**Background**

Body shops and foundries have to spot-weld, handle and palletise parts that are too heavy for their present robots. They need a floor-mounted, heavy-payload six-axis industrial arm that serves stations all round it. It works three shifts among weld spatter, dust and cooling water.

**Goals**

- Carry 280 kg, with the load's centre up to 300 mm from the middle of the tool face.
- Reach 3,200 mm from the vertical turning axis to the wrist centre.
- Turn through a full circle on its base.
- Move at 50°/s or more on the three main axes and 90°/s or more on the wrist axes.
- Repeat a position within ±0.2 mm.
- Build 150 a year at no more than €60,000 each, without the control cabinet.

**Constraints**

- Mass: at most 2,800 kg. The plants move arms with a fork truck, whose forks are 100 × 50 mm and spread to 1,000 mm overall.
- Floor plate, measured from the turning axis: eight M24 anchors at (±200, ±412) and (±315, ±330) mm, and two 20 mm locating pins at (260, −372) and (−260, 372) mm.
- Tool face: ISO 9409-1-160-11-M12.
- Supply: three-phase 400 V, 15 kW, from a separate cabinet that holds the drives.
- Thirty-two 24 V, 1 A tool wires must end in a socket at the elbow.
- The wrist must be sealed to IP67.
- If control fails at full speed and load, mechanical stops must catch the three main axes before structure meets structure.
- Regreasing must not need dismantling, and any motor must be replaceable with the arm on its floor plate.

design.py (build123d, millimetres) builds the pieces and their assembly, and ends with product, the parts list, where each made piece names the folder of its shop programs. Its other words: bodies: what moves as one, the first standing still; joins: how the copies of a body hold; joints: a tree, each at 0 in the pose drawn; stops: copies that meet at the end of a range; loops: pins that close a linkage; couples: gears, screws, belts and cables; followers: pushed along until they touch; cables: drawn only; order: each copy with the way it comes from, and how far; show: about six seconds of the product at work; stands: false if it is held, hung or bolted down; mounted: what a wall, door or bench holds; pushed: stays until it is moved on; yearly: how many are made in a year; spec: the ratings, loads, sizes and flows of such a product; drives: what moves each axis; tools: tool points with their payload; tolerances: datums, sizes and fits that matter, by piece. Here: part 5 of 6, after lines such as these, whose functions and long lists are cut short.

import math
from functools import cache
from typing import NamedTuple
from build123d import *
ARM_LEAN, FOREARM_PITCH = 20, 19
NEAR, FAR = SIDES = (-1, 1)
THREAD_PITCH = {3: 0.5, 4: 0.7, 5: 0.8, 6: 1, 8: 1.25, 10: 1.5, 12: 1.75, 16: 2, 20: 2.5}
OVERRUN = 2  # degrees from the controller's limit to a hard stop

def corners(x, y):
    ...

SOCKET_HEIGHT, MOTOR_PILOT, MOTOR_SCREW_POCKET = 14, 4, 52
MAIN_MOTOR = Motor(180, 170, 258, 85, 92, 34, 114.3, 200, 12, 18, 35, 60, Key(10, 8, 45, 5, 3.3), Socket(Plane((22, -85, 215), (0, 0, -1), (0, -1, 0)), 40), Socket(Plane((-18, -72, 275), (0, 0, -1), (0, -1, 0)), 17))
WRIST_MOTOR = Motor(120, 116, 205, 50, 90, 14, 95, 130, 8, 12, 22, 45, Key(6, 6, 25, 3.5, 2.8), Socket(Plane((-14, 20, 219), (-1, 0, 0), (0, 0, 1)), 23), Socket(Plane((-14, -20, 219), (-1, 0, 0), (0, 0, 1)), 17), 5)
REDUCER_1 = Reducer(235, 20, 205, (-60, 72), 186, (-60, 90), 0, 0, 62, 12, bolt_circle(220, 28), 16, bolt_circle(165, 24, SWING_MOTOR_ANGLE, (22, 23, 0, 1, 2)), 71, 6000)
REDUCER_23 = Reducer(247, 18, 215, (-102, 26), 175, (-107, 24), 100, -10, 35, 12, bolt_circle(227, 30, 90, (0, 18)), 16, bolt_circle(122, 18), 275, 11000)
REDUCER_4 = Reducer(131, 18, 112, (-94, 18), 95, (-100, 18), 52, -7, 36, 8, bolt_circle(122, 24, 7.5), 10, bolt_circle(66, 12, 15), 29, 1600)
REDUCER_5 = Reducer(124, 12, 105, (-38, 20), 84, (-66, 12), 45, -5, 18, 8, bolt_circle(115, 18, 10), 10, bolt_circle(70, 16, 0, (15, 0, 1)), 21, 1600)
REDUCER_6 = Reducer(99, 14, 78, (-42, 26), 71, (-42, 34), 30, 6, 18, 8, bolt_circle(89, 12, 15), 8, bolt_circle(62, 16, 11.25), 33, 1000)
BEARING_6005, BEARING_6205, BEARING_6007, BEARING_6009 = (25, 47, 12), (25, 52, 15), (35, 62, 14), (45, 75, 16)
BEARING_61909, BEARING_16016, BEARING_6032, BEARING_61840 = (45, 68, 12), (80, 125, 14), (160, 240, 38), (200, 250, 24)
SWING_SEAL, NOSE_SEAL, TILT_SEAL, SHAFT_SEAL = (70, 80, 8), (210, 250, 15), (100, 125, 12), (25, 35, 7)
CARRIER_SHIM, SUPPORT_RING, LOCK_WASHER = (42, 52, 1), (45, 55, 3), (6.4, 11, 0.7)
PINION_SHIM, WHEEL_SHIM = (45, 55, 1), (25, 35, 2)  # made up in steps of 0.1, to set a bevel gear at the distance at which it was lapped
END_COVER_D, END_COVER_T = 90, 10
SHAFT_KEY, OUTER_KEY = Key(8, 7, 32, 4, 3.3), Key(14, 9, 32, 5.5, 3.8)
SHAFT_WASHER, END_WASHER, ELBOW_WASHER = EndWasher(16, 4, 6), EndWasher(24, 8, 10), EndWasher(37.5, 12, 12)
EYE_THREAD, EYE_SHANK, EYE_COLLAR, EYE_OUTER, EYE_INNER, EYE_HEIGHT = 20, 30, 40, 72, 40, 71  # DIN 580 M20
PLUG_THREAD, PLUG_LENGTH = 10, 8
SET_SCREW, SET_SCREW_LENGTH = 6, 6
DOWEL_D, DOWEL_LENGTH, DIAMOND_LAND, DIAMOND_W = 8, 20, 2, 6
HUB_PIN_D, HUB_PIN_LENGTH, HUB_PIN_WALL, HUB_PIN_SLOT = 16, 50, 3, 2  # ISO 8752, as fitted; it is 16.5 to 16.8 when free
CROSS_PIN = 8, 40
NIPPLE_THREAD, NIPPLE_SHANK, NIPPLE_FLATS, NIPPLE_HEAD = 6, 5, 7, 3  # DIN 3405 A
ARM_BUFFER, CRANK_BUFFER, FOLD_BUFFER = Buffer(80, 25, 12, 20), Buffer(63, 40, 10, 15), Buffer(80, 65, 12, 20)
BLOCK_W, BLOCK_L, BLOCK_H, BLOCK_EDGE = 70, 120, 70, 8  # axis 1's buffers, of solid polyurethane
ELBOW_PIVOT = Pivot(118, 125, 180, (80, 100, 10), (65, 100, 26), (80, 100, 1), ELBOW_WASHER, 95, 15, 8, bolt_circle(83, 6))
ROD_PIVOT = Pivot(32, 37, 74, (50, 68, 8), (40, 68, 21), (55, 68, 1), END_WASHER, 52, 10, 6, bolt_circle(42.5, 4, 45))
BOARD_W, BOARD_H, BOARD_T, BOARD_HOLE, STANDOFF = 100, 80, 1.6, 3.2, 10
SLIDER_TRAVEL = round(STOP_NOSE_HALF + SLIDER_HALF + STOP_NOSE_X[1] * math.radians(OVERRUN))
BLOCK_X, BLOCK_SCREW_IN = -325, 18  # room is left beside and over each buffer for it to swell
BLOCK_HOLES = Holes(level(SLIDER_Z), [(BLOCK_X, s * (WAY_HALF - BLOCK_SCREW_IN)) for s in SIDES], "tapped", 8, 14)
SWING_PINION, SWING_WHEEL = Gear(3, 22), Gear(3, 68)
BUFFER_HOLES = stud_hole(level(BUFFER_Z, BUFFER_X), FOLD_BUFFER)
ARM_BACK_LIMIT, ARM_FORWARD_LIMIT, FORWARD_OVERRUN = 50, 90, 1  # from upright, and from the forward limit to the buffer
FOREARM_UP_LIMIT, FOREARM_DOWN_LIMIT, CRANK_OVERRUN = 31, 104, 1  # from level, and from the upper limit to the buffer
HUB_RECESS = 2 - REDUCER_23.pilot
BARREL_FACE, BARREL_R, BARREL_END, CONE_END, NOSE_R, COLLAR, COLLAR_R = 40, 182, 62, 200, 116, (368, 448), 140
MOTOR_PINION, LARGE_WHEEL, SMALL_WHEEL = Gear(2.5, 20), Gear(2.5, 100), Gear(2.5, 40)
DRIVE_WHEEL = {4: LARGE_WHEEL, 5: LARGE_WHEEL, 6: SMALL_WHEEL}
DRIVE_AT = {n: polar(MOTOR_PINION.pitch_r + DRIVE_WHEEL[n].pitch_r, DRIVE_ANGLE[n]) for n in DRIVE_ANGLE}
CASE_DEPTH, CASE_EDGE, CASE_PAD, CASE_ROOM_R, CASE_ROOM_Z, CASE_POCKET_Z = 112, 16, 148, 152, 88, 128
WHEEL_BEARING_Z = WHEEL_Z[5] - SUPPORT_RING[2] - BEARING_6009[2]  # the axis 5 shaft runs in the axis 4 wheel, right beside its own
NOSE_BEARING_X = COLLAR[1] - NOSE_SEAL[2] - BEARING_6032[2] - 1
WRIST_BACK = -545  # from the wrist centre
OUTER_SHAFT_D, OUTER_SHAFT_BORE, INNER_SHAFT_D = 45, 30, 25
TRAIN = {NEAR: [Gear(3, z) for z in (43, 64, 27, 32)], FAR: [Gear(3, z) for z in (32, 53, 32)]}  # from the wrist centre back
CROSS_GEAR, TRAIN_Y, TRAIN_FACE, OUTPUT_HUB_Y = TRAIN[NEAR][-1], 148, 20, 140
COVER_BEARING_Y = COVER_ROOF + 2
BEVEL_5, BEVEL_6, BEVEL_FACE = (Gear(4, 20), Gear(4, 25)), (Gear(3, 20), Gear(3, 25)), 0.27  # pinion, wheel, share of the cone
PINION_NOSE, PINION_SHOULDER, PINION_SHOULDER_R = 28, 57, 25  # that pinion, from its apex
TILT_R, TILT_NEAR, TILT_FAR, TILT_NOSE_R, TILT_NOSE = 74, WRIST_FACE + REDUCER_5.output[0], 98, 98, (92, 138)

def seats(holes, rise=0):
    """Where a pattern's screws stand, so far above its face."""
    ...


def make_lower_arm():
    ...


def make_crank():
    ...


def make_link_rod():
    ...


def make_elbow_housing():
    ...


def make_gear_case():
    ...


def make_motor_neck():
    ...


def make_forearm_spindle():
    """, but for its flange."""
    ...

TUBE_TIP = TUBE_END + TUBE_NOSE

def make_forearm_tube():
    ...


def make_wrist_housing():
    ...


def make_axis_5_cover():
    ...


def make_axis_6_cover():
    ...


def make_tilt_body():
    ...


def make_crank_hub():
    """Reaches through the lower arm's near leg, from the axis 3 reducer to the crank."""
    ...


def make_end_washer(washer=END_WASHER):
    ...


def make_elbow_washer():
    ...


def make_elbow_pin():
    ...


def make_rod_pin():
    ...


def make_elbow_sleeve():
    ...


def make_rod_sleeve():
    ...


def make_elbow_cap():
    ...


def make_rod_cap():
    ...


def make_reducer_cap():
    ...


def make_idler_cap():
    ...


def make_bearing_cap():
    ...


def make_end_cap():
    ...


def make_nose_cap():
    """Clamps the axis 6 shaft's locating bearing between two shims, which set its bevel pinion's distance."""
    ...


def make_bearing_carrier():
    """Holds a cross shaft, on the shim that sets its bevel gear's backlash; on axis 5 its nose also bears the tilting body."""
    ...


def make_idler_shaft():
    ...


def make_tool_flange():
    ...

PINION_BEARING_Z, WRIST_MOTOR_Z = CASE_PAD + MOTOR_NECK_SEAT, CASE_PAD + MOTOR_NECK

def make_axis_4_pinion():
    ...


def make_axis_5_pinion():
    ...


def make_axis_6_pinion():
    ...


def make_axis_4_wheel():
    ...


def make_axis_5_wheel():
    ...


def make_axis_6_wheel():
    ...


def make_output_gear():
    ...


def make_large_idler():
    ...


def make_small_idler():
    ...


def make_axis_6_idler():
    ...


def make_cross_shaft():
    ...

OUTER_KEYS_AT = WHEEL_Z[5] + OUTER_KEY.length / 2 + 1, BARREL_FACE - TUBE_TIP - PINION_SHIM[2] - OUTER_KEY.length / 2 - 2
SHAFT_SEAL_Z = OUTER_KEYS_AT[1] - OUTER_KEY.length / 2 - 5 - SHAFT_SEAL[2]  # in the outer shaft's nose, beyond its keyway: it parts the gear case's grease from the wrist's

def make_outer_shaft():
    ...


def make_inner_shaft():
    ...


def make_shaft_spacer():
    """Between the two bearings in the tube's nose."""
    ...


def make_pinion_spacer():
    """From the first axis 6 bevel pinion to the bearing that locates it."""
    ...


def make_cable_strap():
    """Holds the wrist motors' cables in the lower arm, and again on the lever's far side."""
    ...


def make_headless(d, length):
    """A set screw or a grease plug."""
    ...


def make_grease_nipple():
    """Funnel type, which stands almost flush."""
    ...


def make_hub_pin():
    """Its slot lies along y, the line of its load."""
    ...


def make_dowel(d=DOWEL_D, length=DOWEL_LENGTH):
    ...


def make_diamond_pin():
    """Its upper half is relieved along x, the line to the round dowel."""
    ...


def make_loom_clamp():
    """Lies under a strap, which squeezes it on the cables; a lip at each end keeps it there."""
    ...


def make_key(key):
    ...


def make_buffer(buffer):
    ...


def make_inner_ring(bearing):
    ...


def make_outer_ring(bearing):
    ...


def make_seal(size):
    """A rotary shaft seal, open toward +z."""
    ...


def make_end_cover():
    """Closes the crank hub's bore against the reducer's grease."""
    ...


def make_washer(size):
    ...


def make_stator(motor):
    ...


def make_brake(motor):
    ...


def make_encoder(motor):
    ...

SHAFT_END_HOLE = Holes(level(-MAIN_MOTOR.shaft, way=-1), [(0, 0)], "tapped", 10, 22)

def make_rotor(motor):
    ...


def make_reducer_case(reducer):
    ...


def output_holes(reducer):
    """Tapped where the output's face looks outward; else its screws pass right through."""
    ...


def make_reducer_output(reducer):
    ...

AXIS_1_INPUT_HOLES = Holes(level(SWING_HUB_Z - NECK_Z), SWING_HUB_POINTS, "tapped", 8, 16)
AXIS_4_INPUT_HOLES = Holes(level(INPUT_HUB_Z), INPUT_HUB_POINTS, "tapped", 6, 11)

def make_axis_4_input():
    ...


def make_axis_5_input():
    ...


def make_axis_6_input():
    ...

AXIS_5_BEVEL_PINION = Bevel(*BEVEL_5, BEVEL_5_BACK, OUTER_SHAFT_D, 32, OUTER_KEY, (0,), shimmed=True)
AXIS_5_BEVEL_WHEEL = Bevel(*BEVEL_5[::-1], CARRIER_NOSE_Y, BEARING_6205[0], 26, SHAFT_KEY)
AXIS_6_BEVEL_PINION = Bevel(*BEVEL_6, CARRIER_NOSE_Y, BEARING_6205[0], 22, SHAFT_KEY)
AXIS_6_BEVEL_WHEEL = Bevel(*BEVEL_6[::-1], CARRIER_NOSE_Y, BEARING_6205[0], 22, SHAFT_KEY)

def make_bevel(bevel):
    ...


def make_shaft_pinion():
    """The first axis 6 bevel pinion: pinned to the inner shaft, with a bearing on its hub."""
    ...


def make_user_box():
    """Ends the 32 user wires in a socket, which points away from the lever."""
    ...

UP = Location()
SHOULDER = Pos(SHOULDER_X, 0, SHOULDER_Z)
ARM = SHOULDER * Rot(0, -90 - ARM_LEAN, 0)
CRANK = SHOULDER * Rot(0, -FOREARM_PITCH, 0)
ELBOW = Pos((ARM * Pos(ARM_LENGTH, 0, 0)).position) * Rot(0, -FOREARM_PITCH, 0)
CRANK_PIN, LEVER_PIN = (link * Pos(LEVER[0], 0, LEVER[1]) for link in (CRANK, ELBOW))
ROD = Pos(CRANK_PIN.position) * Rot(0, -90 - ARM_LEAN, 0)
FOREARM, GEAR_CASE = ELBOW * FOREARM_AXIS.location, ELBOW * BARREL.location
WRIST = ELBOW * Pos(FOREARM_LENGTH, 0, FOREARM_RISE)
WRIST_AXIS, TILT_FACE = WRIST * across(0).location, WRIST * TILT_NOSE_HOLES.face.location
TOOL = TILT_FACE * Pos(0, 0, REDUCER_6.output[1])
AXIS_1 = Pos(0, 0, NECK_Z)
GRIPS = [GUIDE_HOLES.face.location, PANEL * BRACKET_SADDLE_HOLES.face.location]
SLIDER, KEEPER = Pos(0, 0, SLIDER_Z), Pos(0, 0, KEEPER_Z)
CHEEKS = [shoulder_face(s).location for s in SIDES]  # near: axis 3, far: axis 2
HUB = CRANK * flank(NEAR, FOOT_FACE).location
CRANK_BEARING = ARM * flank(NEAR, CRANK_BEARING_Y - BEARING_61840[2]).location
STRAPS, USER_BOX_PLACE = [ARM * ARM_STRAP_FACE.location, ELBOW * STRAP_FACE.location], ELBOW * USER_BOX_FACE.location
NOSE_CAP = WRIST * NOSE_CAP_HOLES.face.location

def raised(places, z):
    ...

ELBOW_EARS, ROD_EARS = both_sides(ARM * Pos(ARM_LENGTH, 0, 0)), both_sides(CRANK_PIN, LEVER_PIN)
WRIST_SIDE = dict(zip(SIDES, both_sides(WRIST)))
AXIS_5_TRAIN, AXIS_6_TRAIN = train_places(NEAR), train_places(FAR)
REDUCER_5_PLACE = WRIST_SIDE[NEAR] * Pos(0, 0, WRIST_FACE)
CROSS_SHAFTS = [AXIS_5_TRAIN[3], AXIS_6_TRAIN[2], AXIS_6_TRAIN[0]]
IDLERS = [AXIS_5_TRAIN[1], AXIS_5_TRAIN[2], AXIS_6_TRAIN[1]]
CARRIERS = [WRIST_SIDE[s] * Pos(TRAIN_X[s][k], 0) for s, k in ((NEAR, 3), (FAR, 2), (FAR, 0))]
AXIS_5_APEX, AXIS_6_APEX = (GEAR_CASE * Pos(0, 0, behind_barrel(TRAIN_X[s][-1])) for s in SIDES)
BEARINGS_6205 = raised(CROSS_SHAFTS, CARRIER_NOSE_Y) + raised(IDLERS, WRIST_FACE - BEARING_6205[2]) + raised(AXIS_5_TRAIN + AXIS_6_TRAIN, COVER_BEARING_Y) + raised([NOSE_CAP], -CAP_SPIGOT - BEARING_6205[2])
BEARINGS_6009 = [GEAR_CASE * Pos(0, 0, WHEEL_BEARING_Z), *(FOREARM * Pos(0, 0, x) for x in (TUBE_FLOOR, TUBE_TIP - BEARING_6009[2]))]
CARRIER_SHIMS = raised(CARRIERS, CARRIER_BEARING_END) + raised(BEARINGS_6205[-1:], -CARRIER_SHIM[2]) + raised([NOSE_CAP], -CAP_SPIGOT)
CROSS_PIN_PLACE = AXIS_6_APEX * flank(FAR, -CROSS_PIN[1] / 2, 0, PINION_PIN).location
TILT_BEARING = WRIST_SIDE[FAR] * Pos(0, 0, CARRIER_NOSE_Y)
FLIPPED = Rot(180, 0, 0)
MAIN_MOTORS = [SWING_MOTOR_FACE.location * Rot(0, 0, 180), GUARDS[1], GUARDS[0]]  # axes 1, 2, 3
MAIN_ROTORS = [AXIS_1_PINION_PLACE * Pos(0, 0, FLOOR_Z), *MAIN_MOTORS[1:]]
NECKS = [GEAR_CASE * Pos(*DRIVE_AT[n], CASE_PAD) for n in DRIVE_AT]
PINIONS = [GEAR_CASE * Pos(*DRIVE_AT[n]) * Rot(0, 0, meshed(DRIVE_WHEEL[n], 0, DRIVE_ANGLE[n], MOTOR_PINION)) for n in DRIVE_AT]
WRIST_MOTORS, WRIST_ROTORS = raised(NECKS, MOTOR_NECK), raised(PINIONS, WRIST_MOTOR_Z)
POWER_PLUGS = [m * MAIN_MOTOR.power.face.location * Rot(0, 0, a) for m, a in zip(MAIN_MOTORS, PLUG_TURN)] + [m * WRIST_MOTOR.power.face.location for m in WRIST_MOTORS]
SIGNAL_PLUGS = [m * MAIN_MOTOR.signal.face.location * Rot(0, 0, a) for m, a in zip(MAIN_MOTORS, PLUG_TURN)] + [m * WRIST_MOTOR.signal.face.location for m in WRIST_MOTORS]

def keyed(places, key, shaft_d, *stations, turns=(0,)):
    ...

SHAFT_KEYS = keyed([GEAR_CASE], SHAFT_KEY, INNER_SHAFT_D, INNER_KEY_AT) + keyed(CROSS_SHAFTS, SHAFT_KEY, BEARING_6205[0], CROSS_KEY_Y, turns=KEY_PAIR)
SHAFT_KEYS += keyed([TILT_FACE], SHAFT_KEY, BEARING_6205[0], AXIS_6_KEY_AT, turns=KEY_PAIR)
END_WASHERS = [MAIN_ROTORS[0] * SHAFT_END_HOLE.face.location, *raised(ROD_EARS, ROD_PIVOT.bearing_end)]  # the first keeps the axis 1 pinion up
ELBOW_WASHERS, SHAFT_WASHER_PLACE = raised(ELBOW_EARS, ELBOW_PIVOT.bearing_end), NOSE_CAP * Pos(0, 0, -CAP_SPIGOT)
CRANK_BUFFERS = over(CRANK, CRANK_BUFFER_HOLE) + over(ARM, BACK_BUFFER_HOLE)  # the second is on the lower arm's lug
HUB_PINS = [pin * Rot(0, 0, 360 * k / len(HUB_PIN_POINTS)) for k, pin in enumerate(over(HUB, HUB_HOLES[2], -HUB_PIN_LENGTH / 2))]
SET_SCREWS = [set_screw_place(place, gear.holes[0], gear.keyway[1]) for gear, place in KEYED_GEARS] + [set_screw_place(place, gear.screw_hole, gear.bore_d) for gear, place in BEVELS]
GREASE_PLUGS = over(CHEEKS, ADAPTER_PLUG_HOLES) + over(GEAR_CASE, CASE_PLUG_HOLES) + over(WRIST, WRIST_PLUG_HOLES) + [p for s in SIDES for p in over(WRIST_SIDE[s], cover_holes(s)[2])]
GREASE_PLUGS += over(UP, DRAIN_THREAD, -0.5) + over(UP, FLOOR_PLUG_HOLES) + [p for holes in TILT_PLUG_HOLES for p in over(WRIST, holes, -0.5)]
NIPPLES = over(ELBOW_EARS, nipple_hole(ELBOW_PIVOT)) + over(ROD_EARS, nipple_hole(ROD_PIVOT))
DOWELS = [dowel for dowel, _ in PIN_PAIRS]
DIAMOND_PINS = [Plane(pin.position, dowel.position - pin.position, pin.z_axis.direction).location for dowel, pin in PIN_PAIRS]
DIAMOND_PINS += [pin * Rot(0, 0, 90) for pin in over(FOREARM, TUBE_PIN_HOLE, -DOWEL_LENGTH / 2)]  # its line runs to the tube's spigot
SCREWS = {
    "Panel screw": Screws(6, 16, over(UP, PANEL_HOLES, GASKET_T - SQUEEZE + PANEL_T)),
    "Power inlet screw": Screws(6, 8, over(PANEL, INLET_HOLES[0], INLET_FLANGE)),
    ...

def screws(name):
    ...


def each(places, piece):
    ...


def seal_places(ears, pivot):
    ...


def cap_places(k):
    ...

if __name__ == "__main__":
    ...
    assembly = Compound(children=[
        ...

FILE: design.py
        ARM * make_lower_arm(),  # Lower arm-1
        ARM * BUFFER_HOLES.face.location * make_buffer(FOLD_BUFFER),  # Buffer-1
        CRANK * make_crank(),  # Crank-1
        *each(CRANK_BUFFERS, make_buffer(CRANK_BUFFER)),  # Crank buffer
        HUB * make_crank_hub(),  # Crank hub-1
        *each(HUB_PINS, make_hub_pin()),  # Hub pin
        HUB * Pos(0, 0, -HUB_RECESS) * make_end_cover(),  # Hub cover-1
        CRANK_BEARING * make_inner_ring(BEARING_61840),  # Crank bearing inner-1
        CRANK_BEARING * make_outer_ring(BEARING_61840),  # Crank bearing outer-1
        ROD * make_link_rod(),  # Link rod-1
        *each(ROD_EARS[::2], make_rod_pin()),  # Rod pin
        *each(ROD_EARS, make_rod_sleeve()),  # Rod sleeve
        *each(seal_places(ROD_EARS, ROD_PIVOT), make_seal(ROD_PIVOT.seal)),  # Rod seal
        *each(raised(ROD_EARS, ROD_PIVOT.bearing_at), make_inner_ring(ROD_PIVOT.bearing)),  # Rod bearing inner
        *each(raised(ROD_EARS, ROD_PIVOT.bearing_at), make_outer_ring(ROD_PIVOT.bearing)),  # Rod bearing outer

        *each(raised(ROD_EARS, ROD_PIVOT.bearing_end), make_washer(ROD_PIVOT.shim)),  # Rod shim
        *each(END_WASHERS, make_end_washer()),  # End washer
        *each(ROD_EARS, make_rod_cap()),  # Rod cap
        ELBOW * make_elbow_housing(),  # Elbow housing-1
        ELBOW_EARS[0] * make_elbow_pin(),  # Elbow pin-1
        *each(ELBOW_EARS, make_elbow_sleeve()),  # Elbow sleeve
        *each(seal_places(ELBOW_EARS, ELBOW_PIVOT), make_seal(ELBOW_PIVOT.seal)),  # Elbow seal
        *each(raised(ELBOW_EARS, ELBOW_PIVOT.bearing_at), make_inner_ring(ELBOW_PIVOT.bearing)),  # Elbow bearing inner
        *each(raised(ELBOW_EARS, ELBOW_PIVOT.bearing_at), make_outer_ring(ELBOW_PIVOT.bearing)),  # Elbow bearing outer
        *each(raised(ELBOW_EARS, ELBOW_PIVOT.bearing_end), make_washer(ELBOW_PIVOT.shim)),  # Elbow shim
        *each(ELBOW_WASHERS, make_elbow_washer()),  # Elbow washer
        *each(ELBOW_EARS, make_elbow_cap()),  # Elbow cap
        *each(NIPPLES, make_grease_nipple()),  # Grease nipple
        *each(STRAPS, make_cable_strap()),  # Cable strap
        *each(STRAPS, make_loom_clamp()),  # Loom clamp
        USER_BOX_PLACE * make_user_box(),  # User box-1
        GEAR_CASE * make_reducer_case(REDUCER_4),  # Axis 4 reducer case-1
        GEAR_CASE * make_reducer_output(REDUCER_4),  # Axis 4 reducer output-1
        GEAR_CASE * make_axis_4_input(),  # Axis 4 reducer input-1
        GEAR_CASE * make_axis_4_wheel(),  # Axis 4 wheel-1
        GEAR_CASE * make_axis_5_wheel(),  # Axis 5 wheel-1
        GEAR_CASE * make_axis_6_wheel(),  # Axis 6 wheel-1
        GEAR_CASE * make_gear_case(),  # Gear case-1
        GEAR_CASE * Pos(0, 0, CASE_POCKET_Z) * make_inner_ring(BEARING_6005),  # Case bearing inner-1
        GEAR_CASE * Pos(0, 0, CASE_POCKET_Z) * make_outer_ring(BEARING_6005),  # Case bearing outer-1
        *each(NECKS, make_motor_neck()),  # Motor neck
        PINIONS[0] * make_axis_4_pinion(),  # Axis 4 pinion-1
        PINIONS[1] * make_axis_5_pinion(),  # Axis 5 pinion-1
        PINIONS[2] * make_axis_6_pinion(),  # Axis 6 pinion-1
        *each(raised(PINIONS, PINION_BEARING_Z), make_inner_ring(BEARING_6007)),  # Pinion bearing inner
        *each(raised(PINIONS, PINION_BEARING_Z), make_outer_ring(BEARING_6007)),  # Pinion bearing outer
        *each(WRIST_MOTORS, make_stator(WRIST_MOTOR)),  # Wrist motor stator
        *each(WRIST_MOTORS, make_brake(WRIST_MOTOR)),  # Wrist motor brake
        *each(WRIST_MOTORS, make_encoder(WRIST_MOTOR)),  # Wrist motor encoder
        *each(WRIST_ROTORS, make_rotor(WRIST_MOTOR)),  # Wrist motor rotor
        *each(keyed(WRIST_ROTORS, WRIST_MOTOR.key, WRIST_MOTOR.shaft_d, WRIST_MOTOR.key_at), make_key(WRIST_MOTOR.key)),  # Wrist key
        FOREARM * make_forearm_spindle(),  # Forearm spindle-1
        FOREARM * Pos(0, 0, NOSE_BEARING_X) * make_inner_ring(BEARING_6032),  # Nose bearing inner-1
        FOREARM * Pos(0, 0, NOSE_BEARING_X) * make_outer_ring(BEARING_6032),  # Nose bearing outer-1
        FOREARM * Pos(0, 0, COLLAR[1]) * FLIPPED * make_seal(NOSE_SEAL),  # Nose seal-1
        FOREARM * make_forearm_tube(),  # Forearm tube-1
        GEAR_CASE * make_outer_shaft(),  # Outer shaft-1
        FOREARM * make_shaft_spacer(),  # Shaft spacer-1
        FOREARM * Pos(0, 0, TUBE_TIP) * make_washer(PINION_SHIM),  # Pinion shim-1
        GEAR_CASE * Pos(0, 0, SHAFT_SEAL_Z) * make_seal(SHAFT_SEAL),  # Shaft seal-1
        BEARINGS_6009[0] * Pos(0, 0, BEARING_6009[2]) * make_washer(SUPPORT_RING),  # Support ring-1
        *each(keyed([GEAR_CASE], OUTER_KEY, OUTER_SHAFT_D, *OUTER_KEYS_AT), make_key(OUTER_KEY)),  # Outer key
        *each(BEARINGS_6009, make_inner_ring(BEARING_6009)),  # Shaft bearing inner
        *each(BEARINGS_6009, make_outer_ring(BEARING_6009)),  # Shaft bearing outer
        GEAR_CASE * make_inner_shaft(),  # Inner shaft-1
        AXIS_6_APEX * make_shaft_pinion(),  # Axis 6 shaft pinion-1
        CROSS_PIN_PLACE * make_dowel(*CROSS_PIN),  # Cross pin-1
        AXIS_6_APEX * Pos(0, 0, PINION_SHOULDER) * make_inner_ring(BEARING_61909),  # Bulkhead bearing inner-1
        AXIS_6_APEX * Pos(0, 0, PINION_SHOULDER) * make_outer_ring(BEARING_61909),  # Bulkhead bearing outer-1
        AXIS_6_APEX * make_pinion_spacer(),  # Pinion spacer-1
        SHAFT_WASHER_PLACE * make_end_washer(SHAFT_WASHER),  # Shaft washer-1
        *each(SHAFT_KEYS, make_key(SHAFT_KEY)),  # Shaft key
        WRIST * make_wrist_housing(),  # Wrist housing-1
        AXIS_5_APEX * make_bevel(AXIS_5_BEVEL_PINION),  # Axis 5 bevel pinion-1
        CROSS_SHAFTS[0] * make_bevel(AXIS_5_BEVEL_WHEEL),  # Axis 5 bevel wheel-1
        CROSS_SHAFTS[2] * make_bevel(AXIS_6_BEVEL_PINION),  # Axis 6 bevel pinion-1
        *each([CROSS_SHAFTS[1], WRIST_AXIS], make_bevel(AXIS_6_BEVEL_WHEEL)),  # Axis 6 bevel wheel
        *each(CARRIERS, make_bearing_carrier()),  # Bearing carrier
        *each(CARRIER_SHIMS, make_washer(CARRIER_SHIM)),  # Carrier shim
        *each(CROSS_SHAFTS, make_cross_shaft()),  # Cross shaft
        *each(IDLERS, make_idler_shaft()),  # Idler shaft
        IDLERS[0] * make_large_idler(),  # Large idler-1
        IDLERS[1] * make_small_idler(),  # Small idler-1
        IDLERS[2] * make_axis_6_idler(),  # Axis 6 idler-1
        AXIS_5_TRAIN[0] * make_output_gear(),  # Output gear-1
        *each(BEARINGS_6205, make_inner_ring(BEARING_6205)),  # Wrist bearing inner
        *each(BEARINGS_6205, make_outer_ring(BEARING_6205)),  # Wrist bearing outer
        WRIST_SIDE[NEAR] * make_axis_5_cover(),  # Axis 5 cover-1
        WRIST_SIDE[FAR] * make_axis_6_cover(),  # Axis 6 cover-1
        *each(cap_places(0), make_reducer_cap()),  # Reducer cap
        *each(cap_places(1), make_idler_cap()),  # Idler cap
        *each(cap_places(2), make_bearing_cap()),  # Bearing cap
        *each(cap_places(3), make_end_cap()),  # End cap
        NOSE_CAP * make_nose_cap(),  # Nose cap-1
        REDUCER_5_PLACE * make_reducer_case(REDUCER_5),  # Axis 5 reducer case-1
        REDUCER_5_PLACE * make_reducer_output(REDUCER_5),  # Axis 5 reducer output-1
        REDUCER_5_PLACE * make_axis_5_input(),  # Axis 5 reducer input-1
        WRIST * make_tilt_body(),  # Tilt body-1
        TILT_BEARING * make_inner_ring(BEARING_16016),  # Tilt bearing inner-1
        TILT_BEARING * make_outer_ring(BEARING_16016),  # Tilt bearing outer-1
        WRIST_SIDE[FAR] * Pos(0, 0, TILT_FAR) * FLIPPED * make_seal(TILT_SEAL),  # Tilt seal-1
        TILT_FACE * make_reducer_case(REDUCER_6),  # Axis 6 reducer case-1
        TILT_FACE * make_reducer_output(REDUCER_6),  # Axis 6 reducer output-1
        TILT_FACE * make_axis_6_input(),  # Axis 6 reducer input-1
        WRIST_AXIS * Pos(0, 0, AXIS_6_BEVEL_WHEEL.back) * make_washer(WHEEL_SHIM),  # Wheel shim-1
        TOOL * make_tool_flange(),  # Tool flange-1
        *each(DOWELS, make_dowel()),  # Dowel
        *each(DIAMOND_PINS, make_diamond_pin()),  # Diamond pin
        *each(GREASE_PLUGS, make_headless(PLUG_THREAD, PLUG_LENGTH)),  # Grease plug
        *each(SET_SCREWS, make_headless(SET_SCREW, SET_SCREW_LENGTH)),  # Set screw
        *screws("Panel screw"),  # Panel screw
        *screws("Power inlet screw"),  # Power inlet screw
        *screws("Inlet screw"),  # Inlet screw
        *screws("Saddle screw"),  # Saddle screw
        *screws("Pinch screw"),  # Pinch screw
        *screws("Lid screw"),  # Lid screw
        *screws("Bracket screw"),  # Bracket screw
        *screws("Earth screw"),  # Earth screw
        *screws("Standoff screw"),  # Standoff screw
        *screws("Keeper screw"),  # Keeper screw
        *screws("Buffer screw"),  # Buffer screw
        *screws("Base screw"),  # Base screw
        *screws("Axis 1 wheel screw"),  # Axis 1 wheel screw
        *screws("Turret screw"),  # Turret screw
        *screws("Pocket screw with thread lock"),  # Pocket screw with thread lock
        *screws("Main motor screw"),  # Main motor screw
        *screws("Shoulder case screw"),  # Shoulder case screw
        *screws("Shoulder output screw"),  # Shoulder output screw
        *screws("Input screw"),  # Input screw
        *screws("Motor plate screw"),  # Motor plate screw
        *screws("Guard screw"),  # Guard screw
        *screws("Hub screw"),  # Hub screw
        *screws("End screw"),  # End screw
        *screws("Elbow end screw"),  # Elbow end screw
        *screws("Shaft end screw"),  # Shaft end screw
        *screws("Elbow cap screw"),  # Elbow cap screw
        *screws("Rod cap screw"),  # Rod cap screw
        *screws("Strap screw"),  # Strap screw
        *screws("Axis 4 case screw"),  # Axis 4 case screw
        *screws("Axis 4 output screw"),  # Axis 4 output screw
        *screws("Axis 4 wheel screw"),  # Axis 4 wheel screw
        *screws("Gear case screw"),  # Gear case screw
        *screws("Neck screw"),  # Neck screw
        *screws("Wrist motor screw"),  # Wrist motor screw
        *screws("Tube screw"),  # Tube screw
        *screws("Wrist screw"),  # Wrist screw
        *screws("Axis 5 case screw"),  # Axis 5 case screw
        *screws("Axis 5 output screw"),  # Axis 5 output screw
        *screws("Carrier screw"),  # Carrier screw
        *screws("Cover screw"),  # Cover screw
        *screws("Cap screw"),  # Cap screw
        *screws("Axis 6 case screw"),  # Axis 6 case screw
        *screws("Flange screw"),  # Flange screw
    ])


# ================================================================ The product
RED, BLACK, STEEL = "#c8101e paint", "#26282b paint", "ground steel"
IRON, LIGHT_ALLOY, BAR, GEAR_STEEL, SHAFT_STEEL = "ductile iron", "aluminium A356", "steel C45", "case-hardening steel 16MnCr5", "alloy steel 42CrMo4"
MADE = {
    (IRON, RED): ["Base", "Turret", "Motor adapter", "Lower arm", "Crank", "Crank hub", "Link rod", "Elbow housing", "Motor neck", "Forearm spindle", "Forearm tube", "Tilt body"],
    (LIGHT_ALLOY, RED): ["Gear case", "Wrist housing", "Axis 5 cover", "Axis 6 cover"],
    (BAR, RED): ["Motor plate", "Elbow cap", "Rod cap"],
    ("aluminium 6061-T6", RED): ["Reducer cap", "Idler cap", "Bearing cap", "End cap", "Nose cap"],
    ("aluminium 6061-T6", "aluminium"): ["Clamp saddle", "Clamp bow"],
    (BAR, "steel"): ["Guide tube", "Bearing carrier", "Idler shaft", "Shaft spacer", "Pinion spacer"],
    (SHAFT_STEEL, "blackened steel"): ["Tool flange", "Stop slider"],
    (SHAFT_STEEL, "steel"): ["Outer shaft", "Inner shaft", "End washer", "Elbow washer"],
    (SHAFT_STEEL, STEEL): ["Elbow pin", "Rod pin", "Elbow sleeve", "Rod sleeve"],
    (GEAR_STEEL, STEEL): ["Axis 1 wheel", "Axis 1 pinion", *(f"Axis {n} {part}" for n in DRIVE_AT for part in ("pinion", "wheel")), "Cross shaft", "Output gear", "Large idler", "Small idler", "Axis 6 idler"],
    ("structural steel S355", RED): ["Fork pocket", "Pocket bar", "Slider keeper"],
    ("mild steel S235", RED): ["Connector panel", "Battery lid", "Harness bracket", "Motor guard", "Cable strap"],
    ("rubber NBR", "black rubber"): ["Panel gasket", "Lid gasket"],
    ("FR4", "green"): ["Battery board"],
}


def numbers(vector):
    return [round(v, 5) for v in vector]


def way(frame, direction=(0, 0, 1)):
    return numbers((frame * Pos(*direction)).position - frame.position)


def point(frame, x=0, y=0, z=0):
    return numbers((frame * Pos(x, y, z)).position)


def thread(d, start, end, male=False, pitch=None):
    return {"male": male, "d": d, "pitch": pitch or THREAD_PITCH[d], "from": numbers(start), "to": numbers(end)}


def tapped(holes):
    return [thread(holes.size, seat.position, point(seat, z=-holes.depth)) for seat in seats(holes)]


def socket_thread(socket, male):
    face = socket.face.location if male else UP
    return thread(socket.thread, point(face, z=1), point(face, z=SOCKET_HEIGHT), male, 1.5 if socket.thread > 30 else 1)


def bought(name, grams, finish=STEEL, material="steel", threads=()):
    return {"bought": name, "material": material, "finish": finish, "grams": grams, **({"threads": list(threads)} if threads else {})}


def bearing(name, sold_as, grams, inner=0.4):
    return {f"{name} inner": bought(sold_as, round(inner * grams)), f"{name} outer": bought(sold_as, round((1 - inner) * grams))}


def motor_parts(name, sold_as, motor, grams):
    rear = [socket_thread(motor.power, True)]
    threads = {"brake": rear if motor is MAIN_MOTOR else [], "encoder": [socket_thread(motor.signal, True)] + (rear if motor is WRIST_MOTOR else []), "rotor": tapped(SHAFT_END_HOLE) if motor is MAIN_MOTOR else []}
    return {f"{name} {part}": bought(sold_as, g, STEEL if part == "rotor" else BLACK, threads=threads.get(part, ())) for part, g in zip(("stator", "brake", "encoder", "rotor"), grams)}


def reducer_parts(name, kind, reducer, grams, input_holes=None):
    sold_as = f"{kind} reducer {reducer.ratio}:1, {reducer.torque} N m, with main bearings and seals"
    output = tapped(output_holes(reducer)) if reducer.pilot >= 0 else ()
    return {
        f"{name} reducer case": bought(sold_as, grams[0], RED),
        f"{name} reducer output": bought(sold_as, grams[1], "blackened steel", threads=output),
        f"{name} reducer input": bought(sold_as, grams[2], threads=tapped(input_holes) if input_holes else ()),
    }


def key_part(key):
    return bought(f"parallel key DIN6885 A {key.width} x {key.height} x {key.length}, steel C45", round(key.width * key.height * key.length * 0.0072))


def seal_part(size, grams):
    return bought("rotary shaft seal {} x {} x {}, type A, nbr".format(*size), grams, "black rubber", "rubber NBR")


def shim_part(size, grams):
    return bought("shim ring DIN988 {} x {} x {}, steel".format(*size), grams)


def plug_part(sold_as, socket, grams):
    return bought(sold_as, grams, BLACK, "zinc", [socket_thread(socket, False)])


def bevel_set(gear):
    return f"Zerol bevel reducer set, module {gear.module}, 20 and 25 teeth, lapped pair"


def bevel_part(bevel, grams):
    return bought(bevel_set(bevel.gear), grams, threads=tapped(bevel.screw_hole._replace(depth=bevel.hub_r - bevel.bore_d / 2)))


def buffer_part(buffer, grams):
    sold_as = f"stop buffer {buffer.d} x {buffer.height} with an M{buffer.thread} stud, polyurethane rubber 90 Shore A"
    return bought(sold_as, grams, "black rubber", "rubber", [thread(buffer.thread, (0, 0, -buffer.stud), (0, 0, 0), True)])


pieces = {name: {"folder": name.lower().replace(" ", "_"), "material": material, "finish": finish} for (material, finish), names in MADE.items() for name in names}
pieces |= {name: {"bought": f"{'ISO10642' if s.sunk else 'ISO4762'} M{s.d}x{s.length}", "finish": RED if "cap" in name.lower() else "blackened steel"} for name, s in SCREWS.items()}
pieces |= {
    **motor_parts("Main motor", "AC servo motor 400 V 7.5 kW, 48 N m to 1500 rpm, 120 N m peak, 3000 rpm at most, with 24 V brake of 72 N m, shaft seal, absolute encoder and PTC thermal protector", MAIN_MOTOR, (21000, 11000, 1200, 8500)),
    **motor_parts("Wrist motor", "AC servo motor 400 V 3.5 kW, 15 N m to 2200 rpm, 45 N m peak, 3500 rpm at most, with 24 V brake of 16 N m, shaft seal, absolute encoder and PTC thermal protector", WRIST_MOTOR, (7500, 3000, 400, 3200)),
    **reducer_parts("Axis 1", "hollow cycloidal", REDUCER_1, (29000, 100000, 8000), AXIS_1_INPUT_HOLES),
    **reducer_parts("Shoulder", "cycloidal", REDUCER_23, (53600, 83700, 4250)),
    **reducer_parts("Axis 4", "hollow cycloidal", REDUCER_4, (11300, 19300, 2000), AXIS_4_INPUT_HOLES),
    **reducer_parts("Axis 5", "cycloidal", REDUCER_5, (6500, 11300, 770)),
    **reducer_parts("Axis 6", "cycloidal", REDUCER_6, (3000, 8500, 850)),
    **bearing("Crank bearing", "ball bearing 61840-2RS, 200 x 250 x 24", 2600),
    **bearing("Elbow bearing", "full-complement cylindrical roller bearing NCF 3013, 65 x 100 x 26", 720),
    **bearing("Rod bearing", "full-complement cylindrical roller bearing NCF 3008, 40 x 68 x 21", 310),
    **bearing("Nose bearing", "ball bearing 6032-2RS, 160 x 240 x 38", 5900),
    **bearing("Shaft bearing", "ball bearing 6009-2RS, 45 x 75 x 16", 250),
    **bearing("Bulkhead bearing", "ball bearing 61909, 45 x 68 x 12", 140),
    **bearing("Pinion bearing", "ball bearing 6007-2RS, 35 x 62 x 14", 160),
    **bearing("Tilt bearing", "ball bearing 16016, 80 x 125 x 14", 600),
    **bearing("Wrist bearing", "ball bearing 6205 C3, 25 x 52 x 15", 130),  # with more play, as both its rings sit tight
    **{f"Case bearing {part}": {"bought": "BEARING 6005"} for part in ("inner", "outer")},
    "Axis 5 bevel pinion": bevel_part(AXIS_5_BEVEL_PINION, 850),
    "Axis 5 bevel wheel": bevel_part(AXIS_5_BEVEL_WHEEL, 1000),
    "Axis 6 bevel pinion": bevel_part(AXIS_6_BEVEL_PINION, 400),
    "Axis 6 shaft pinion": bought(bevel_set(BEVEL_6[0]), 430),
    "Axis 6 bevel wheel": bevel_part(AXIS_6_BEVEL_WHEEL, 560),
    "Elbow seal": seal_part(ELBOW_PIVOT.seal, 40),
    "Rod seal": seal_part(ROD_PIVOT.seal, 20),
    "Axis 1 seal": seal_part(SWING_SEAL, 15),
    "Nose seal": seal_part(NOSE_SEAL, 290),
    "Tilt seal": seal_part(TILT_SEAL, 75),
    "Shaft seal": seal_part(SHAFT_SEAL, 6),
    "Hub cover": bought(f"end cover seal {END_COVER_D} x {END_COVER_T}, nbr on a steel cup", 65, "black rubber", "rubber NBR"),
    "Elbow shim": shim_part(ELBOW_PIVOT.shim, 22),
    "Rod shim": shim_part(ROD_PIVOT.shim, 10),
    "Carrier shim": shim_part(CARRIER_SHIM, 6),
    "Pinion shim": shim_part(PINION_SHIM, 6),
    "Wheel shim": shim_part(WHEEL_SHIM, 7),
    "Support ring": bought("support ring DIN988 S {} x {} x {}, spring steel".format(*SUPPORT_RING), 18),
    "Shaft washer": bought(f"countersunk shaft end washer {2 * SHAFT_WASHER.r} x {SHAFT_WASHER.t} for M{SHAFT_WASHER.screw}, steel", 23, "blackened steel"),
    "Main key": key_part(MAIN_MOTOR.key),
    "Wrist key": key_part(WRIST_MOTOR.key),
    "Outer key": key_part(OUTER_KEY),
    "Shaft key": key_part(SHAFT_KEY),
    "Main power plug": plug_part("angled power plug M40, 6 poles, 600 V 70 A, keyed", MAIN_MOTOR.power, 380),
    "Wrist power plug": plug_part("angled power plug M23, 6 poles, 600 V 30 A, keyed", WRIST_MOTOR.power, 110),
    "Encoder plug": plug_part("angled signal plug M17, 8 poles, 60 V 3 A, keyed", MAIN_MOTOR.signal, 50),
    "Power inlet": bought("heavy-duty bulkhead connector with locking levers, size 48B, 690 V, pin modules of 10 x 70 A, 9 x 40 A and 12 x 10 A, with earth", 950, "grey paint", "aluminium A380"),
    "Inlet": bought("heavy-duty bulkhead connector with locking levers, size 24B, 108 crimp pins for 0.14 to 2.5 mm2, 250 V 10 A, with earth", 380, "grey paint", "aluminium A380"),
    "User box": bought("junction box with a 32-pole socket MIL-DTL-26482 18-32, 60 V 2 A", 240, BLACK, "aluminium A380"),
    "Eye bolt": bought("eye bolt DIN580 M20, 1200 kg, steel C15E", 419, RED, threads=[thread(EYE_THREAD, (0, 0, -EYE_SHANK), (0, 0, 0), True)]),
    "Buffer": buffer_part(FOLD_BUFFER, 520),
    "Arm buffer": buffer_part(ARM_BUFFER, 270),
    "Crank buffer": buffer_part(CRANK_BUFFER, 220),
    "Swing buffer": bought(f"stop buffer block {BLOCK_W} x {BLOCK_H} x {BLOCK_L} with a sunk hole for M{BLOCK_HOLES.size}, polyurethane rubber 95 Shore A", 690, "black rubber", "rubber"),
    "Grease nipple": bought(f"grease nipple M{NIPPLE_THREAD}, DIN 3405 A, funnel type", 1.8, RED, threads=[thread(NIPPLE_THREAD, (0, 0, -NIPPLE_SHANK), (0, 0, 0), True)]),
    "Grease plug": bought("screw plug M10 x 8, hexagon socket, with sealant", 4, "blackened steel", threads=[thread(PLUG_THREAD, (0, 0, 0), (0, 0, -PLUG_LENGTH), True)]),
    "Standoff": bought("brass board spacer M3, 10 long, tapped through", 1.8, "brass", "brass", [thread(3, (0, 0, z), (0, 0, STANDOFF / 2)) for z in (0, STANDOFF)]),
    "Harness grommet": bought("split cable clamp grommet for a 64 bore, 13 cables, nbr", 65, "black rubber", "rubber NBR"),
    "Loom clamp": bought("split cable clamp insert for 7 cables in a row, nbr", 20, "black rubber", "rubber NBR"),
    "Earth lug": bought("earth ring terminal DIN46234 M6, 10 mm2, tinned copper", 3, "tin", "copper"),
    "Lock washer": bought("toothed lock washer DIN6798 A {} x {} x {}, spring steel".format(*LOCK_WASHER), 0.4, "zinc steel"),
    "Diamond pin": bought(f"diamond locating pin {DOWEL_D} x {DOWEL_LENGTH}, hardened steel", 7),
    "Dowel": {"bought": f"ISO2338 {DOWEL_D}x{DOWEL_LENGTH}"},
    "Hub pin": bought(f"slotted spring pin ISO 8752 {HUB_PIN_D} x {HUB_PIN_LENGTH}, heavy duty, 171 kN", 45, "blackened steel", "spring steel"),
    "Cross pin": {"bought": "ISO2338 {}x{}".format(*CROSS_PIN)},
    "Set screw": {"bought": f"ISO4026 M{SET_SCREW}x{SET_SCREW_LENGTH}"},
}


def copies(names, *which):
    """Those numbers of each of the pieces named, or the first."""
    return [f"{name}-{k}" for name in names.split(", ") for k in which or (1,)]


def screwed(name, share=1, of=1):
    """All the screws of that name, or one of equal shares of them."""
    count = len(SCREWS[name].places) // of
    return copies(name, *range((share - 1) * count + 1, share * count + 1))


def motor_case(axis):
    name, k = ("Main motor", axis) if axis < 4 else ("Wrist motor", axis - 3)
    return copies(f"{name} stator, {name} brake, {name} encoder", k)


def motor_rotor(axis):
    return f"Main motor rotor-{axis}" if axis < 4 else f"Wrist motor rotor-{axis - 3}"


def rings(name, *which):
    return copies(f"{name} inner, {name} outer", *which)


def reducer(name, k=1):
    return copies(f"{name} reducer case, {name} reducer output, {name} reducer input", k)


IDLER_NAMES, HUB_PIN_NAMES = ["Large idler-1", "Small idler-1", "Axis 6 idler-1"], copies("Hub pin", *range(1, len(HUB_PINS) + 1))
bodies = {
    "base": ["Base-1"],
    "stop slider": ["Stop slider-1"],
    "turret": [
        *copies("Turret, Guide tube, Harness grommet, Clamp saddle, Clamp bow, Arm buffer, Axis 1 reducer output"), *copies("Eye bolt", 5, 6), *copies("Grease plug", 1, 2, 3, 4, 12, 13),
        *copies("Fork pocket, Pocket bar, Saddle screw, Pinch screw, Shoulder reducer case, Motor adapter, Motor plate, Motor guard", 1, 2),
        *(c for axis in (1, 2, 3) for c in motor_case(axis)), *copies("Main power plug, Encoder plug", 1, 2, 3),
        *(c for name in ("Turret", "Main motor", "Shoulder case", "Motor plate", "Guard") for c in screwed(f"{name} screw")), *screwed("Pocket screw with thread lock"),
    ],
    "axis 1 input": [*copies("Axis 1 reducer input, Axis 1 wheel, Axis 1 seal"), *screwed("Axis 1 wheel screw")],
    "rotor 1": [motor_rotor(1), *copies("Main key, Axis 1 pinion, Set screw, End washer, End screw")],
    "rotor 2": [motor_rotor(2), *copies("Main key, Shoulder reducer input, Input screw", 2)],
    "rotor 3": [motor_rotor(3), "Main key-3", *copies("Shoulder reducer input, Input screw")],
    "lower arm": [
        *copies("Lower arm, Buffer, Crank bearing outer, Cable strap, Loom clamp"), *screwed("Strap screw", 1, 3), *copies("Crank buffer, Shoulder reducer output", 2), *screwed("Shoulder output screw", 2, 2),
        *copies("Elbow seal, Elbow bearing outer, Elbow shim, Elbow cap, Grease nipple", 1, 2), *screwed("Elbow cap screw"),
    ],
    "crank": [
        *copies("Crank, Crank buffer, Crank hub, Hub cover, Crank bearing inner, Shoulder reducer output"), *screwed("Shoulder output screw", 1, 2), *screwed("Hub screw"), *HUB_PIN_NAMES,
        *copies("Rod seal, Rod bearing outer, Rod shim, Rod cap", 1, 2), *screwed("Rod cap screw", 1, 2), *copies("Grease nipple", 3, 4),
    ],
    "rod": ["Link rod-1", *copies("Rod pin", 1, 2), *copies("Rod sleeve, Rod bearing inner", 1, 2, 3, 4), *copies("End washer, End screw", 2, 3, 4, 5)],
    "elbow": [
        *copies("Elbow housing, Elbow pin, User box, Axis 4 reducer case, Gear case, Case bearing outer, Nose bearing outer, Nose seal, Dowel, Diamond pin"), *copies("Elbow sleeve, Elbow bearing inner, Elbow washer, Elbow end screw", 1, 2),
        *copies("Rod seal, Rod bearing outer, Rod shim, Rod cap", 3, 4), *screwed("Rod cap screw", 2, 2), *copies("Motor neck, Pinion bearing outer, Wrist power plug", 1, 2, 3), *copies("Encoder plug", 4, 5, 6), *copies("Grease plug", 5, 6),
        *(c for axis in DRIVE_AT for c in motor_case(axis)), *(c for name in ("Axis 4 case", "Gear case", "Neck", "Wrist motor") for c in screwed(f"{name} screw")),
        *copies("Cable strap, Loom clamp", 2), *copies("Strap screw", 3, 4, 5, 6), *copies("Grease nipple", 5, 6),
    ],
    **{f"rotor {n}": [motor_rotor(n), f"Axis {n} pinion-1", *copies("Wrist key, Pinion bearing inner", n - 3), f"Set screw-{n - 2}"] for n in DRIVE_AT},
    "axis 4 input": [*copies("Axis 4 reducer input, Axis 4 wheel, Shaft bearing outer"), *screwed("Axis 4 wheel screw")],
    "outer shaft": [*copies("Outer shaft, Shaft spacer, Pinion shim, Shaft seal, Support ring, Axis 5 wheel, Axis 5 bevel pinion"), *copies("Outer key", 1, 2), *copies("Shaft bearing inner", 1, 2, 3), *copies("Set screw", 5, 7)],
    "inner shaft": [
        *copies("Inner shaft, Axis 6 wheel, Shaft key, Case bearing inner, Axis 6 shaft pinion, Cross pin, Bulkhead bearing inner, Pinion spacer, Shaft washer, Shaft end screw"), "Wrist bearing inner-14", "Set screw-6",
    ],
    "forearm": [
        *copies("Forearm spindle, Forearm tube, Wrist housing, Axis 4 reducer output, Nose bearing inner, Bulkhead bearing outer, Axis 5 reducer case, Tilt bearing inner"),
        *copies("Axis 5 cover, Axis 6 cover, Reducer cap, Idler cap, End cap, Nose cap"), *copies("Bearing cap", 1, 2, 3, 4), *copies("Grease plug", 7, 8, 9, 10), *copies("Diamond pin", 2, 3, 4),
        *copies("Shaft bearing outer, Dowel", 2, 3), *copies("Bearing carrier", 1, 2, 3), *copies("Carrier shim", 1, 2, 3, 4, 5), *copies("Wrist bearing outer", *range(1, 15)),
        *(c for name in ("Axis 4 output", "Tube", "Wrist", "Axis 5 case", "Carrier", "Cover", "Cap") for c in screwed(f"{name} screw")),
    ],
    "cross shaft 1": ["Cross shaft-1", "Axis 5 bevel wheel-1", *copies("Shaft key", 2, 3), "Set screw-8", *copies("Wrist bearing inner", 1, 10)],
    "cross shaft 2": ["Cross shaft-2", "Axis 6 bevel wheel-1", *copies("Shaft key", 4, 5), "Set screw-9", *copies("Wrist bearing inner", 2, 13)],
    "cross shaft 3": ["Cross shaft-3", "Axis 6 bevel pinion-1", *copies("Shaft key", 6, 7), "Set screw-10", *copies("Wrist bearing inner", 3, 11)],
    **{f"idler {k}": [f"Idler shaft-{k}", IDLER_NAMES[k - 1], *copies("Wrist bearing inner", k + 3, outer)] for k, outer in ((1, 8), (2, 9), (3, 12))},
    "axis 5 input": ["Axis 5 reducer input-1", "Output gear-1", "Wrist bearing inner-7"],
    "tilt": [*copies("Tilt body, Axis 5 reducer output, Tilt bearing outer, Tilt seal, Axis 6 reducer case"), *copies("Grease plug", 14, 15), *screwed("Axis 5 output screw"), *screwed("Axis 6 case screw")],
    "axis 6 input": ["Axis 6 reducer input-1", "Wheel shim-1", "Axis 6 bevel wheel-2", *copies("Shaft key", 8, 9), "Set screw-11"],
    "flange": [*copies("Tool flange, Axis 6 reducer output"), *screwed("Flange screw")],
}

BEARING_SEATS = copies("Bearing carrier", 1, 2, 3) + 3 * ["Wrist housing-1"] + 4 * ["Axis 5 cover-1"] + 3 * ["Axis 6 cover-1"] + ["Wrist housing-1"]
pressed = [
    ("Guide tube-1", "Turret-1"), ("Axis 1 seal-1", "Axis 1 wheel-1"), ("Hub cover-1", "Crank hub-1"), ("Tilt seal-1", "Tilt body-1"), ("Nose seal-1", "Elbow housing-1"), ("Nose bearing inner-1", "Forearm spindle-1"),
    *((f"Elbow seal-{k}", "Lower arm-1") for k in (1, 2)), *((f"Elbow bearing inner-{k}", "Elbow pin-1") for k in (1, 2)), *((f"Rod bearing inner-{k}", f"Rod pin-{(k + 1) // 2}") for k in (1, 2, 3, 4)),
    *((f"Rod seal-{k}", "Crank-1" if k < 3 else "Elbow housing-1") for k in (1, 2, 3, 4)), *((IDLER_NAMES[k], f"Idler shaft-{k + 1}") for k in range(3)),
    *((f"Pinion bearing inner-{n - 3}", f"Axis {n} pinion-1") for n in DRIVE_AT),
    ("Crank bearing inner-1", "Crank hub-1"), *((pin, "Crank hub-1") for pin in HUB_PIN_NAMES), ("Shaft seal-1", "Outer shaft-1"), ("Tilt bearing outer-1", "Tilt body-1"),
    *((f"Diamond pin-{k}", seat) for k, seat in enumerate(("Elbow housing-1", "Wrist housing-1", "Wrist housing-1", "Forearm tube-1"), 1)),
    *((f"Shaft bearing inner-{k}", "Outer shaft-1") for k in (1, 2, 3)),  # push fits on the ground tube
    ("Shaft bearing outer-1", "Axis 4 wheel-1"), ("Bulkhead bearing inner-1", "Axis 6 shaft pinion-1"), ("Cross pin-1", "Axis 6 shaft pinion-1"), *((f"Wrist bearing outer-{k}", seat) for k, seat in enumerate(BEARING_SEATS, 1)),
]
clamped = [(f"Harness grommet-{k}", f"Clamp {half}-{k}") for k in (1, 2) for half in ("saddle", "bow")]


def hinge(name, on, moves, frame, z=0, axis=(0, 0, 1), **more):
    return {"name": name, "type": "hinge", "on": on, "moves": moves, "at": point(frame, z=z), "axis": way(frame, axis), **more}


def spinner(body, on, frame, z):
    return hinge(body, on, body, frame, z)


ACROSS = (0, 1, 0)
FOLD = (-69, 66)  # axis 3 less axis 2; at both ends the rod lands on the buffer

# The other ranges are the controller's limits. A buffer is met OVERRUN beyond each end of axis 1 and the back end of axis 2, FORWARD_OVERRUN beyond its forward end,
# and CRANK_OVERRUN beyond the end at which the crank nears the axis 1 motor
joints = [
    hinge("axis 1", "base", "turret", AXIS_1, range=[-180, 180]),
    {"name": "stop slider", "type": "slide", "on": "base", "moves": "stop slider", "at": point(SLIDER, BLOCK_X), "axis": list(ACROSS), "range": [-SLIDER_TRAVEL, SLIDER_TRAVEL]},
    hinge("axis 2", "turret", "lower arm", SHOULDER, axis=ACROSS, range=[ARM_LEAN - ARM_BACK_LIMIT, ARM_LEAN + ARM_FORWARD_LIMIT], after={"axis 3": FOREARM_PITCH + 19}),
    hinge("axis 3", "turret", "crank", SHOULDER, axis=ACROSS, range=[FOREARM_PITCH - FOREARM_UP_LIMIT, FOREARM_PITCH + FOREARM_DOWN_LIMIT], after={"axis 2": ARM_LEAN + 37}),
    hinge("elbow", "lower arm", "elbow", ELBOW, axis=ACROSS, range=list(FOLD)),
    hinge("rod pin", "crank", "rod", CRANK_PIN, axis=ACROSS),
    hinge("axis 4", "elbow", "forearm", FOREARM, NOSE_BEARING_X, range=[-360, 360]),
    hinge("axis 5", "forearm", "tilt", WRIST_SIDE[NEAR], range=[-120, 120]),
    hinge("axis 6", "tilt", "flange", TILT_FACE, range=[-360, 360]),
    spinner("axis 1 input", "turret", AXIS_1, 0),
    *(spinner(f"rotor {n}", "turret" if n < 4 else "elbow", place, 0) for n, place in enumerate(MAIN_ROTORS + WRIST_ROTORS, 1)),
    *(spinner(body, "elbow", GEAR_CASE, z) for body, z in (("axis 4 input", 0), ("outer shaft", WHEEL_BEARING_Z), ("inner shaft", CASE_POCKET_Z))),
    *(spinner(f"{name} {k}", "forearm", place, COVER_BEARING_Y) for name, places in (("cross shaft", CROSS_SHAFTS), ("idler", IDLERS)) for k, place in enumerate(places, 1)),
    spinner("axis 5 input", "forearm", REDUCER_5_PLACE, 0),
    spinner("axis 6 input", "tilt", TILT_FACE, 0),
]
stops = [
    *({"joint": "elbow", "at": at, "between": ["Link rod-1", "Buffer-1"]} for at in FOLD),
    *({"joint": "stop slider", "at": s * SLIDER_TRAVEL, "between": ["Stop slider-1", f"Swing buffer-{k}"]} for k, s in enumerate(SIDES, 1)),
    {"joint": "axis 2", "at": ARM_LEAN - ARM_BACK_LIMIT - OVERRUN, "between": ["Crank buffer-2", "Turret-1"]},
    {"joint": "axis 2", "at": ARM_LEAN + ARM_FORWARD_LIMIT + FORWARD_OVERRUN, "between": ["Lower arm-1", "Arm buffer-1"]},
    {"joint": "axis 3", "at": FOREARM_PITCH - FOREARM_UP_LIMIT - CRANK_OVERRUN, "between": ["Crank buffer-1", "Turret-1"]},
]


def reduced(follows, drive, name, ratio, k=1):
    return {"follows": follows, "drive": drive, "ratio": ratio, "between": copies(f"{name} reducer input, {name} reducer output", k), "unit": True}


def geared(follows, drive, between, driven, driver, **more):
    return {"follows": follows, "drive": drive, "ratio": -driver.teeth / driven.teeth, "between": between, **more}


# Each ratio holds while the other axes stand still: axis 4 also turns the trains of 5 and 6, and axis 5 that of 6, which the controller cancels
couples = [
    reduced("axis 1 input", "axis 1", "Axis 1", REDUCER_1.ratio),
    geared("rotor 1", "axis 1 input", ["Axis 1 pinion-1", "Axis 1 wheel-1"], SWING_PINION, SWING_WHEEL),
    reduced("rotor 2", "axis 2", "Shoulder", REDUCER_23.ratio, 2),
    reduced("rotor 3", "axis 3", "Shoulder", -REDUCER_23.ratio),
    reduced("axis 4 input", "axis 4", "Axis 4", -REDUCER_4.ratio),
    reduced("axis 5 input", "axis 5", "Axis 5", REDUCER_5.ratio),
    geared("idler 1", "axis 5 input", ["Large idler-1", "Output gear-1"], TRAIN[NEAR][1], TRAIN[NEAR][0]),
    geared("idler 2", "idler 1", ["Small idler-1", "Large idler-1"], TRAIN[NEAR][2], TRAIN[NEAR][1]),
    geared("cross shaft 1", "idler 2", ["Cross shaft-1", "Small idler-1"], CROSS_GEAR, TRAIN[NEAR][2]),
    geared("outer shaft", "cross shaft 1", ["Axis 5 bevel pinion-1", "Axis 5 bevel wheel-1"], *BEVEL_5, unit=True),
    reduced("axis 6 input", "axis 6", "Axis 6", REDUCER_6.ratio),
    geared("cross shaft 3", "axis 6 input", ["Axis 6 bevel pinion-1", "Axis 6 bevel wheel-2"], *BEVEL_6, unit=True),
    geared("idler 3", "cross shaft 3", ["Axis 6 idler-1", "Cross shaft-3"], TRAIN[FAR][1], CROSS_GEAR),
    geared("cross shaft 2", "idler 3", ["Cross shaft-2", "Axis 6 idler-1"], CROSS_GEAR, TRAIN[FAR][1]),
    geared("inner shaft", "cross shaft 2", ["Axis 6 shaft pinion-1", "Axis 6 bevel wheel-1"], *BEVEL_6, unit=True),
    *(geared(f"rotor {n}", shaft, [f"Axis {n} pinion-1", f"Axis {n} wheel-1"], MOTOR_PINION, DRIVE_WHEEL[n]) for n, shaft in zip(DRIVE_AT, ("axis 4 input", "outer shaft", "inner shaft"))),
]


def total_ratio(joint):
    """From an axis back to its motor."""
    couple = next((c for c in couples if c["drive"] == joint), None)
    return abs(couple["ratio"]) * total_ratio(couple["follows"]) if couple else 1


def drive(axis, torque, efficiency, peak, speed, **more):
    """Rated: what the motor gives through the gearing, or the reducer bears, whichever is less. Peak: the controller's limit for starting and stopping, under what either allows."""
    rated = min(round(torque * total_ratio(f"axis {axis}") * efficiency, -1), (REDUCER_1, REDUCER_23, REDUCER_23, REDUCER_4, REDUCER_5, REDUCER_6)[axis - 1].torque)
    return {"joint": f"axis {axis}", "by": [motor_case(axis)[0], motor_rotor(axis)], "rated": rated, "peak": peak, "speed": speed, "brake": True, **more}


# Above half speed a main motor's 7.5 kW limit its lasting torque, so a full load is lifted from full reach at 33 degrees a second, and at 50 for 2.7 s at most, if the motor's maker confirms it
# Axes 4 and 5 bear the full load with its centre up to 365 off the tool face
drives = [
    drive(1, 48, 0.8, 15000, 75), drive(2, 48, 0.82, 22500, 65), drive(3, 48, 0.82, 22500, 65),
    drive(4, 15, 0.8, 3200, 120), drive(5, 15, 0.75, 3200, 110, **{"with": "axis 4"}), drive(6, 15, 0.75, 2500, 160, **{"with": "axis 5"}),
]


# ---------------------------------------------------------------- Order of assembly
def put(names, frame=UP, travel=60, direction=(0, 0, 1)):
    return {"put": [names] if isinstance(names, str) else names, "from": way(frame, direction), "travel": travel}


def screw_in(name, share=1, of=1):
    d, length, places, _ = SCREWS[name]
    return put(screwed(name, share, of), places[(share - 1) * len(places) // of], length + d)


def slip_in(name, k, lift, aside):
    """A screw that comes sideways into its pocket, then goes down its hole."""
    place = SCREWS[name].places[k - 1]
    return {"put": copies(name, k), "path": [way(place, (0, 0, lift)), aside]}


def group(name, first, steps, frame, travel, direction=(0, 0, 1)):
    """Built aside on its first piece, then put in."""
    return [{"group": name, "steps": [{"put": [first] if isinstance(first, str) else first}, *steps]}, put(f"@{name}", frame, travel, direction)]


SIDEWAYS, BACKWARD, DOWN = (1, 0, 0), (-1, 0, 0), (0, 0, -1)


def set_screw(k):
    return put(f"Set screw-{k}", SET_SCREWS[k - 1], 25)


def key_in(name, k, shaft):
    return put(f"{name}-{k}", shaft, 15, SIDEWAYS)


def shaft_keys(*which):
    return [put(f"Shaft key-{k}", SHAFT_KEYS[k - 1], 15) for k in which]


def plugs_in(*which):
    return [put(f"Grease plug-{k}", GREASE_PLUGS[k - 1], 12) for k in which]


def main_motor_steps(axis, extra):
    motor = MAIN_MOTORS[axis - 1]
    steps = group(f"motor {axis}", [*motor_case(axis), motor_rotor(axis)], [key_in("Main key", axis, MAIN_ROTORS[axis - 1]), *extra], motor, 200)
    if axis == 1:  # under the near cheek, from behind
        steps[-1] = {"put": ["@motor 1"], "path": [[0, 0, 86], [-500, 100, 0]]}
    for k, (x, _) in enumerate(corners(30, 0), 4 * axis - 3):
        steps.append(slip_in("Main motor screw", k, SCREWS["Main motor screw"].length + 1, way(motor, (x, 0, 0))))
    return steps + [put(f"Main power plug-{axis}", POWER_PLUGS[axis - 1], 16), put(f"Encoder plug-{axis}", SIGNAL_PLUGS[axis - 1], 16)]


def shoulder_steps(k):
    face = CHEEKS[k - 1]
    return [
        put(reducer("Shoulder", k)[:2], face, 150), screw_in("Shoulder output screw", k, 2), put(f"Motor adapter-{k}", face, 80), screw_in("Shoulder case screw", k, 2),
        put(f"Motor plate-{k}", face), screw_in("Motor plate screw", k, 2), *plugs_in(2 * k - 1, 2 * k), *main_motor_steps(4 - k, [put(f"Shoulder reducer input-{k}", face, 60, DOWN), screw_in("Input screw", k, 2)]),
        put(f"Motor guard-{k}", face, 60, SIDEWAYS), screw_in("Guard screw", k, 2),
    ]


def pin_steps(name, ears, n):
    """The pin comes from the near side, with that side's sleeve and bearing on it, and is drawn into the far bearing."""
    near, far = 2 * n - 1, 2 * n
    ends = {k: copies("Elbow washer, Elbow end screw", k) if name == "Elbow" else copies("End washer, End screw", k + 1) for k in (near, far)}
    seat = {k: [put(f"{name} sleeve-{k}", ears[k - 1], 80), put(rings(f"{name} bearing", k), ears[k - 1])] for k in (near, far)}
    clamp = {k: [put(copy, ears[k - 1], 50) for copy in ends[k]] for k in (near, far)}
    steps = [*(put(f"{name} seal-{k}", ears[k - 1], 80) for k in (near, far)), *seat[far], *group(f"{name} pin {n}", f"{name} pin-{n}", seat[near] + clamp[near], ears[near - 1], 380), *clamp[far]]
    for k in (near, far):
        steps += [put(f"{name} shim-{k}", ears[k - 1], 30), put(f"{name} cap-{k}", ears[k - 1], 30), screw_in(f"{name} cap screw", k, len(ears))]
        steps.append(put(f"Grease nipple-{k if name == 'Elbow' else k + len(ELBOW_EARS)}", ears[k - 1], 12))
    return steps


def grip_steps(k):
    grip = GRIPS[k - 1]
    return [put(f"Clamp saddle-{k}", grip, 25), screw_in("Saddle screw", k, 2), put(f"Harness grommet-{k}", grip, 35), put(f"Clamp bow-{k}", grip, 35), screw_in("Pinch screw", k, 2)]


def strap_steps(k):
    return [put(f"Loom clamp-{k}", STRAPS[k - 1], 30), put(f"Cable strap-{k}", STRAPS[k - 1], 30), screw_in("Strap screw", k, 3)]


def wrist_motor_steps(n):
    """Each brake is opened with 24 V while its motor goes in, so that the teeth find their mesh."""
    k, neck = n - 3, NECKS[n - 4]
    pinion = [key_in("Wrist key", k, WRIST_ROTORS[k - 1]), put(f"@pinion {n}", neck, 60, DOWN), set_screw(k + 1)]
    return [
        put(f"Motor neck-{k}", neck), screw_in("Neck screw", k, 3), group(f"pinion {n}", f"Axis {n} pinion-1", [put(rings("Pinion bearing", k), neck, 70)], neck, 0)[0],
        *group(f"motor {n}", [*motor_case(n), motor_rotor(n)], pinion, neck, 200), screw_in("Wrist motor screw", k, 3), put(f"Wrist power plug-{k}", neck, 16), put(f"Encoder plug-{n}", neck, 16),
    ]


def cartridge_steps(k, bevel):
    shaft = CROSS_SHAFTS[k - 1]
    steps = [put(f"Carrier shim-{k}", shaft, 30, DOWN), put(rings("Wrist bearing", k), shaft, 30, DOWN), put(f"Cross shaft-{k}", shaft, 110), *shaft_keys(2 * k, 2 * k + 1), put(bevel, shaft, 50, DOWN), set_screw(k + 7)]
    return [*group(f"cartridge {k}", f"Bearing carrier-{k}", steps, shaft, 130), screw_in("Carrier screw", k, 3)]


def idler_steps(k):
    shaft = IDLERS[k - 1]
    return group(f"idler {k}", f"Idler shaft-{k}", [put(IDLER_NAMES[k - 1], shaft, 50)], shaft, 70)


def nearby(name, frame, reach):
    """The screws of that name that point the way the frame does, within reach of it."""
    return copies(name, *(k for k, place in enumerate(SCREWS[name].places, 1) if way(place) == way(frame) and (place.position - frame.position).length < reach))


def cover_steps(side, cover, pins, bearings, caps, plug):
    face = WRIST_SIDE[side]
    return [
        put(copies("Dowel, Diamond pin", pins), face, 20), put(cover, face, 80), put(nearby("Cover screw", face, -WRIST_BACK), face, 100), *(put(rings("Wrist bearing", k), face, 40) for k in bearings),
        put(caps, face, 20), put(nearby("Cap screw", face, -WRIST_BACK), face, 25), *plugs_in(plug),
    ]


order = [
    {"put": ["Base-1"]},
    put(copies("Eye bolt", 1, 2, 3, 4)), *plugs_in(11), put(copies("Swing buffer", 1, 2), UP, 90), screw_in("Buffer screw"), put("Stop slider-1", UP, 90), put("Slider keeper-1"), screw_in("Keeper screw"),
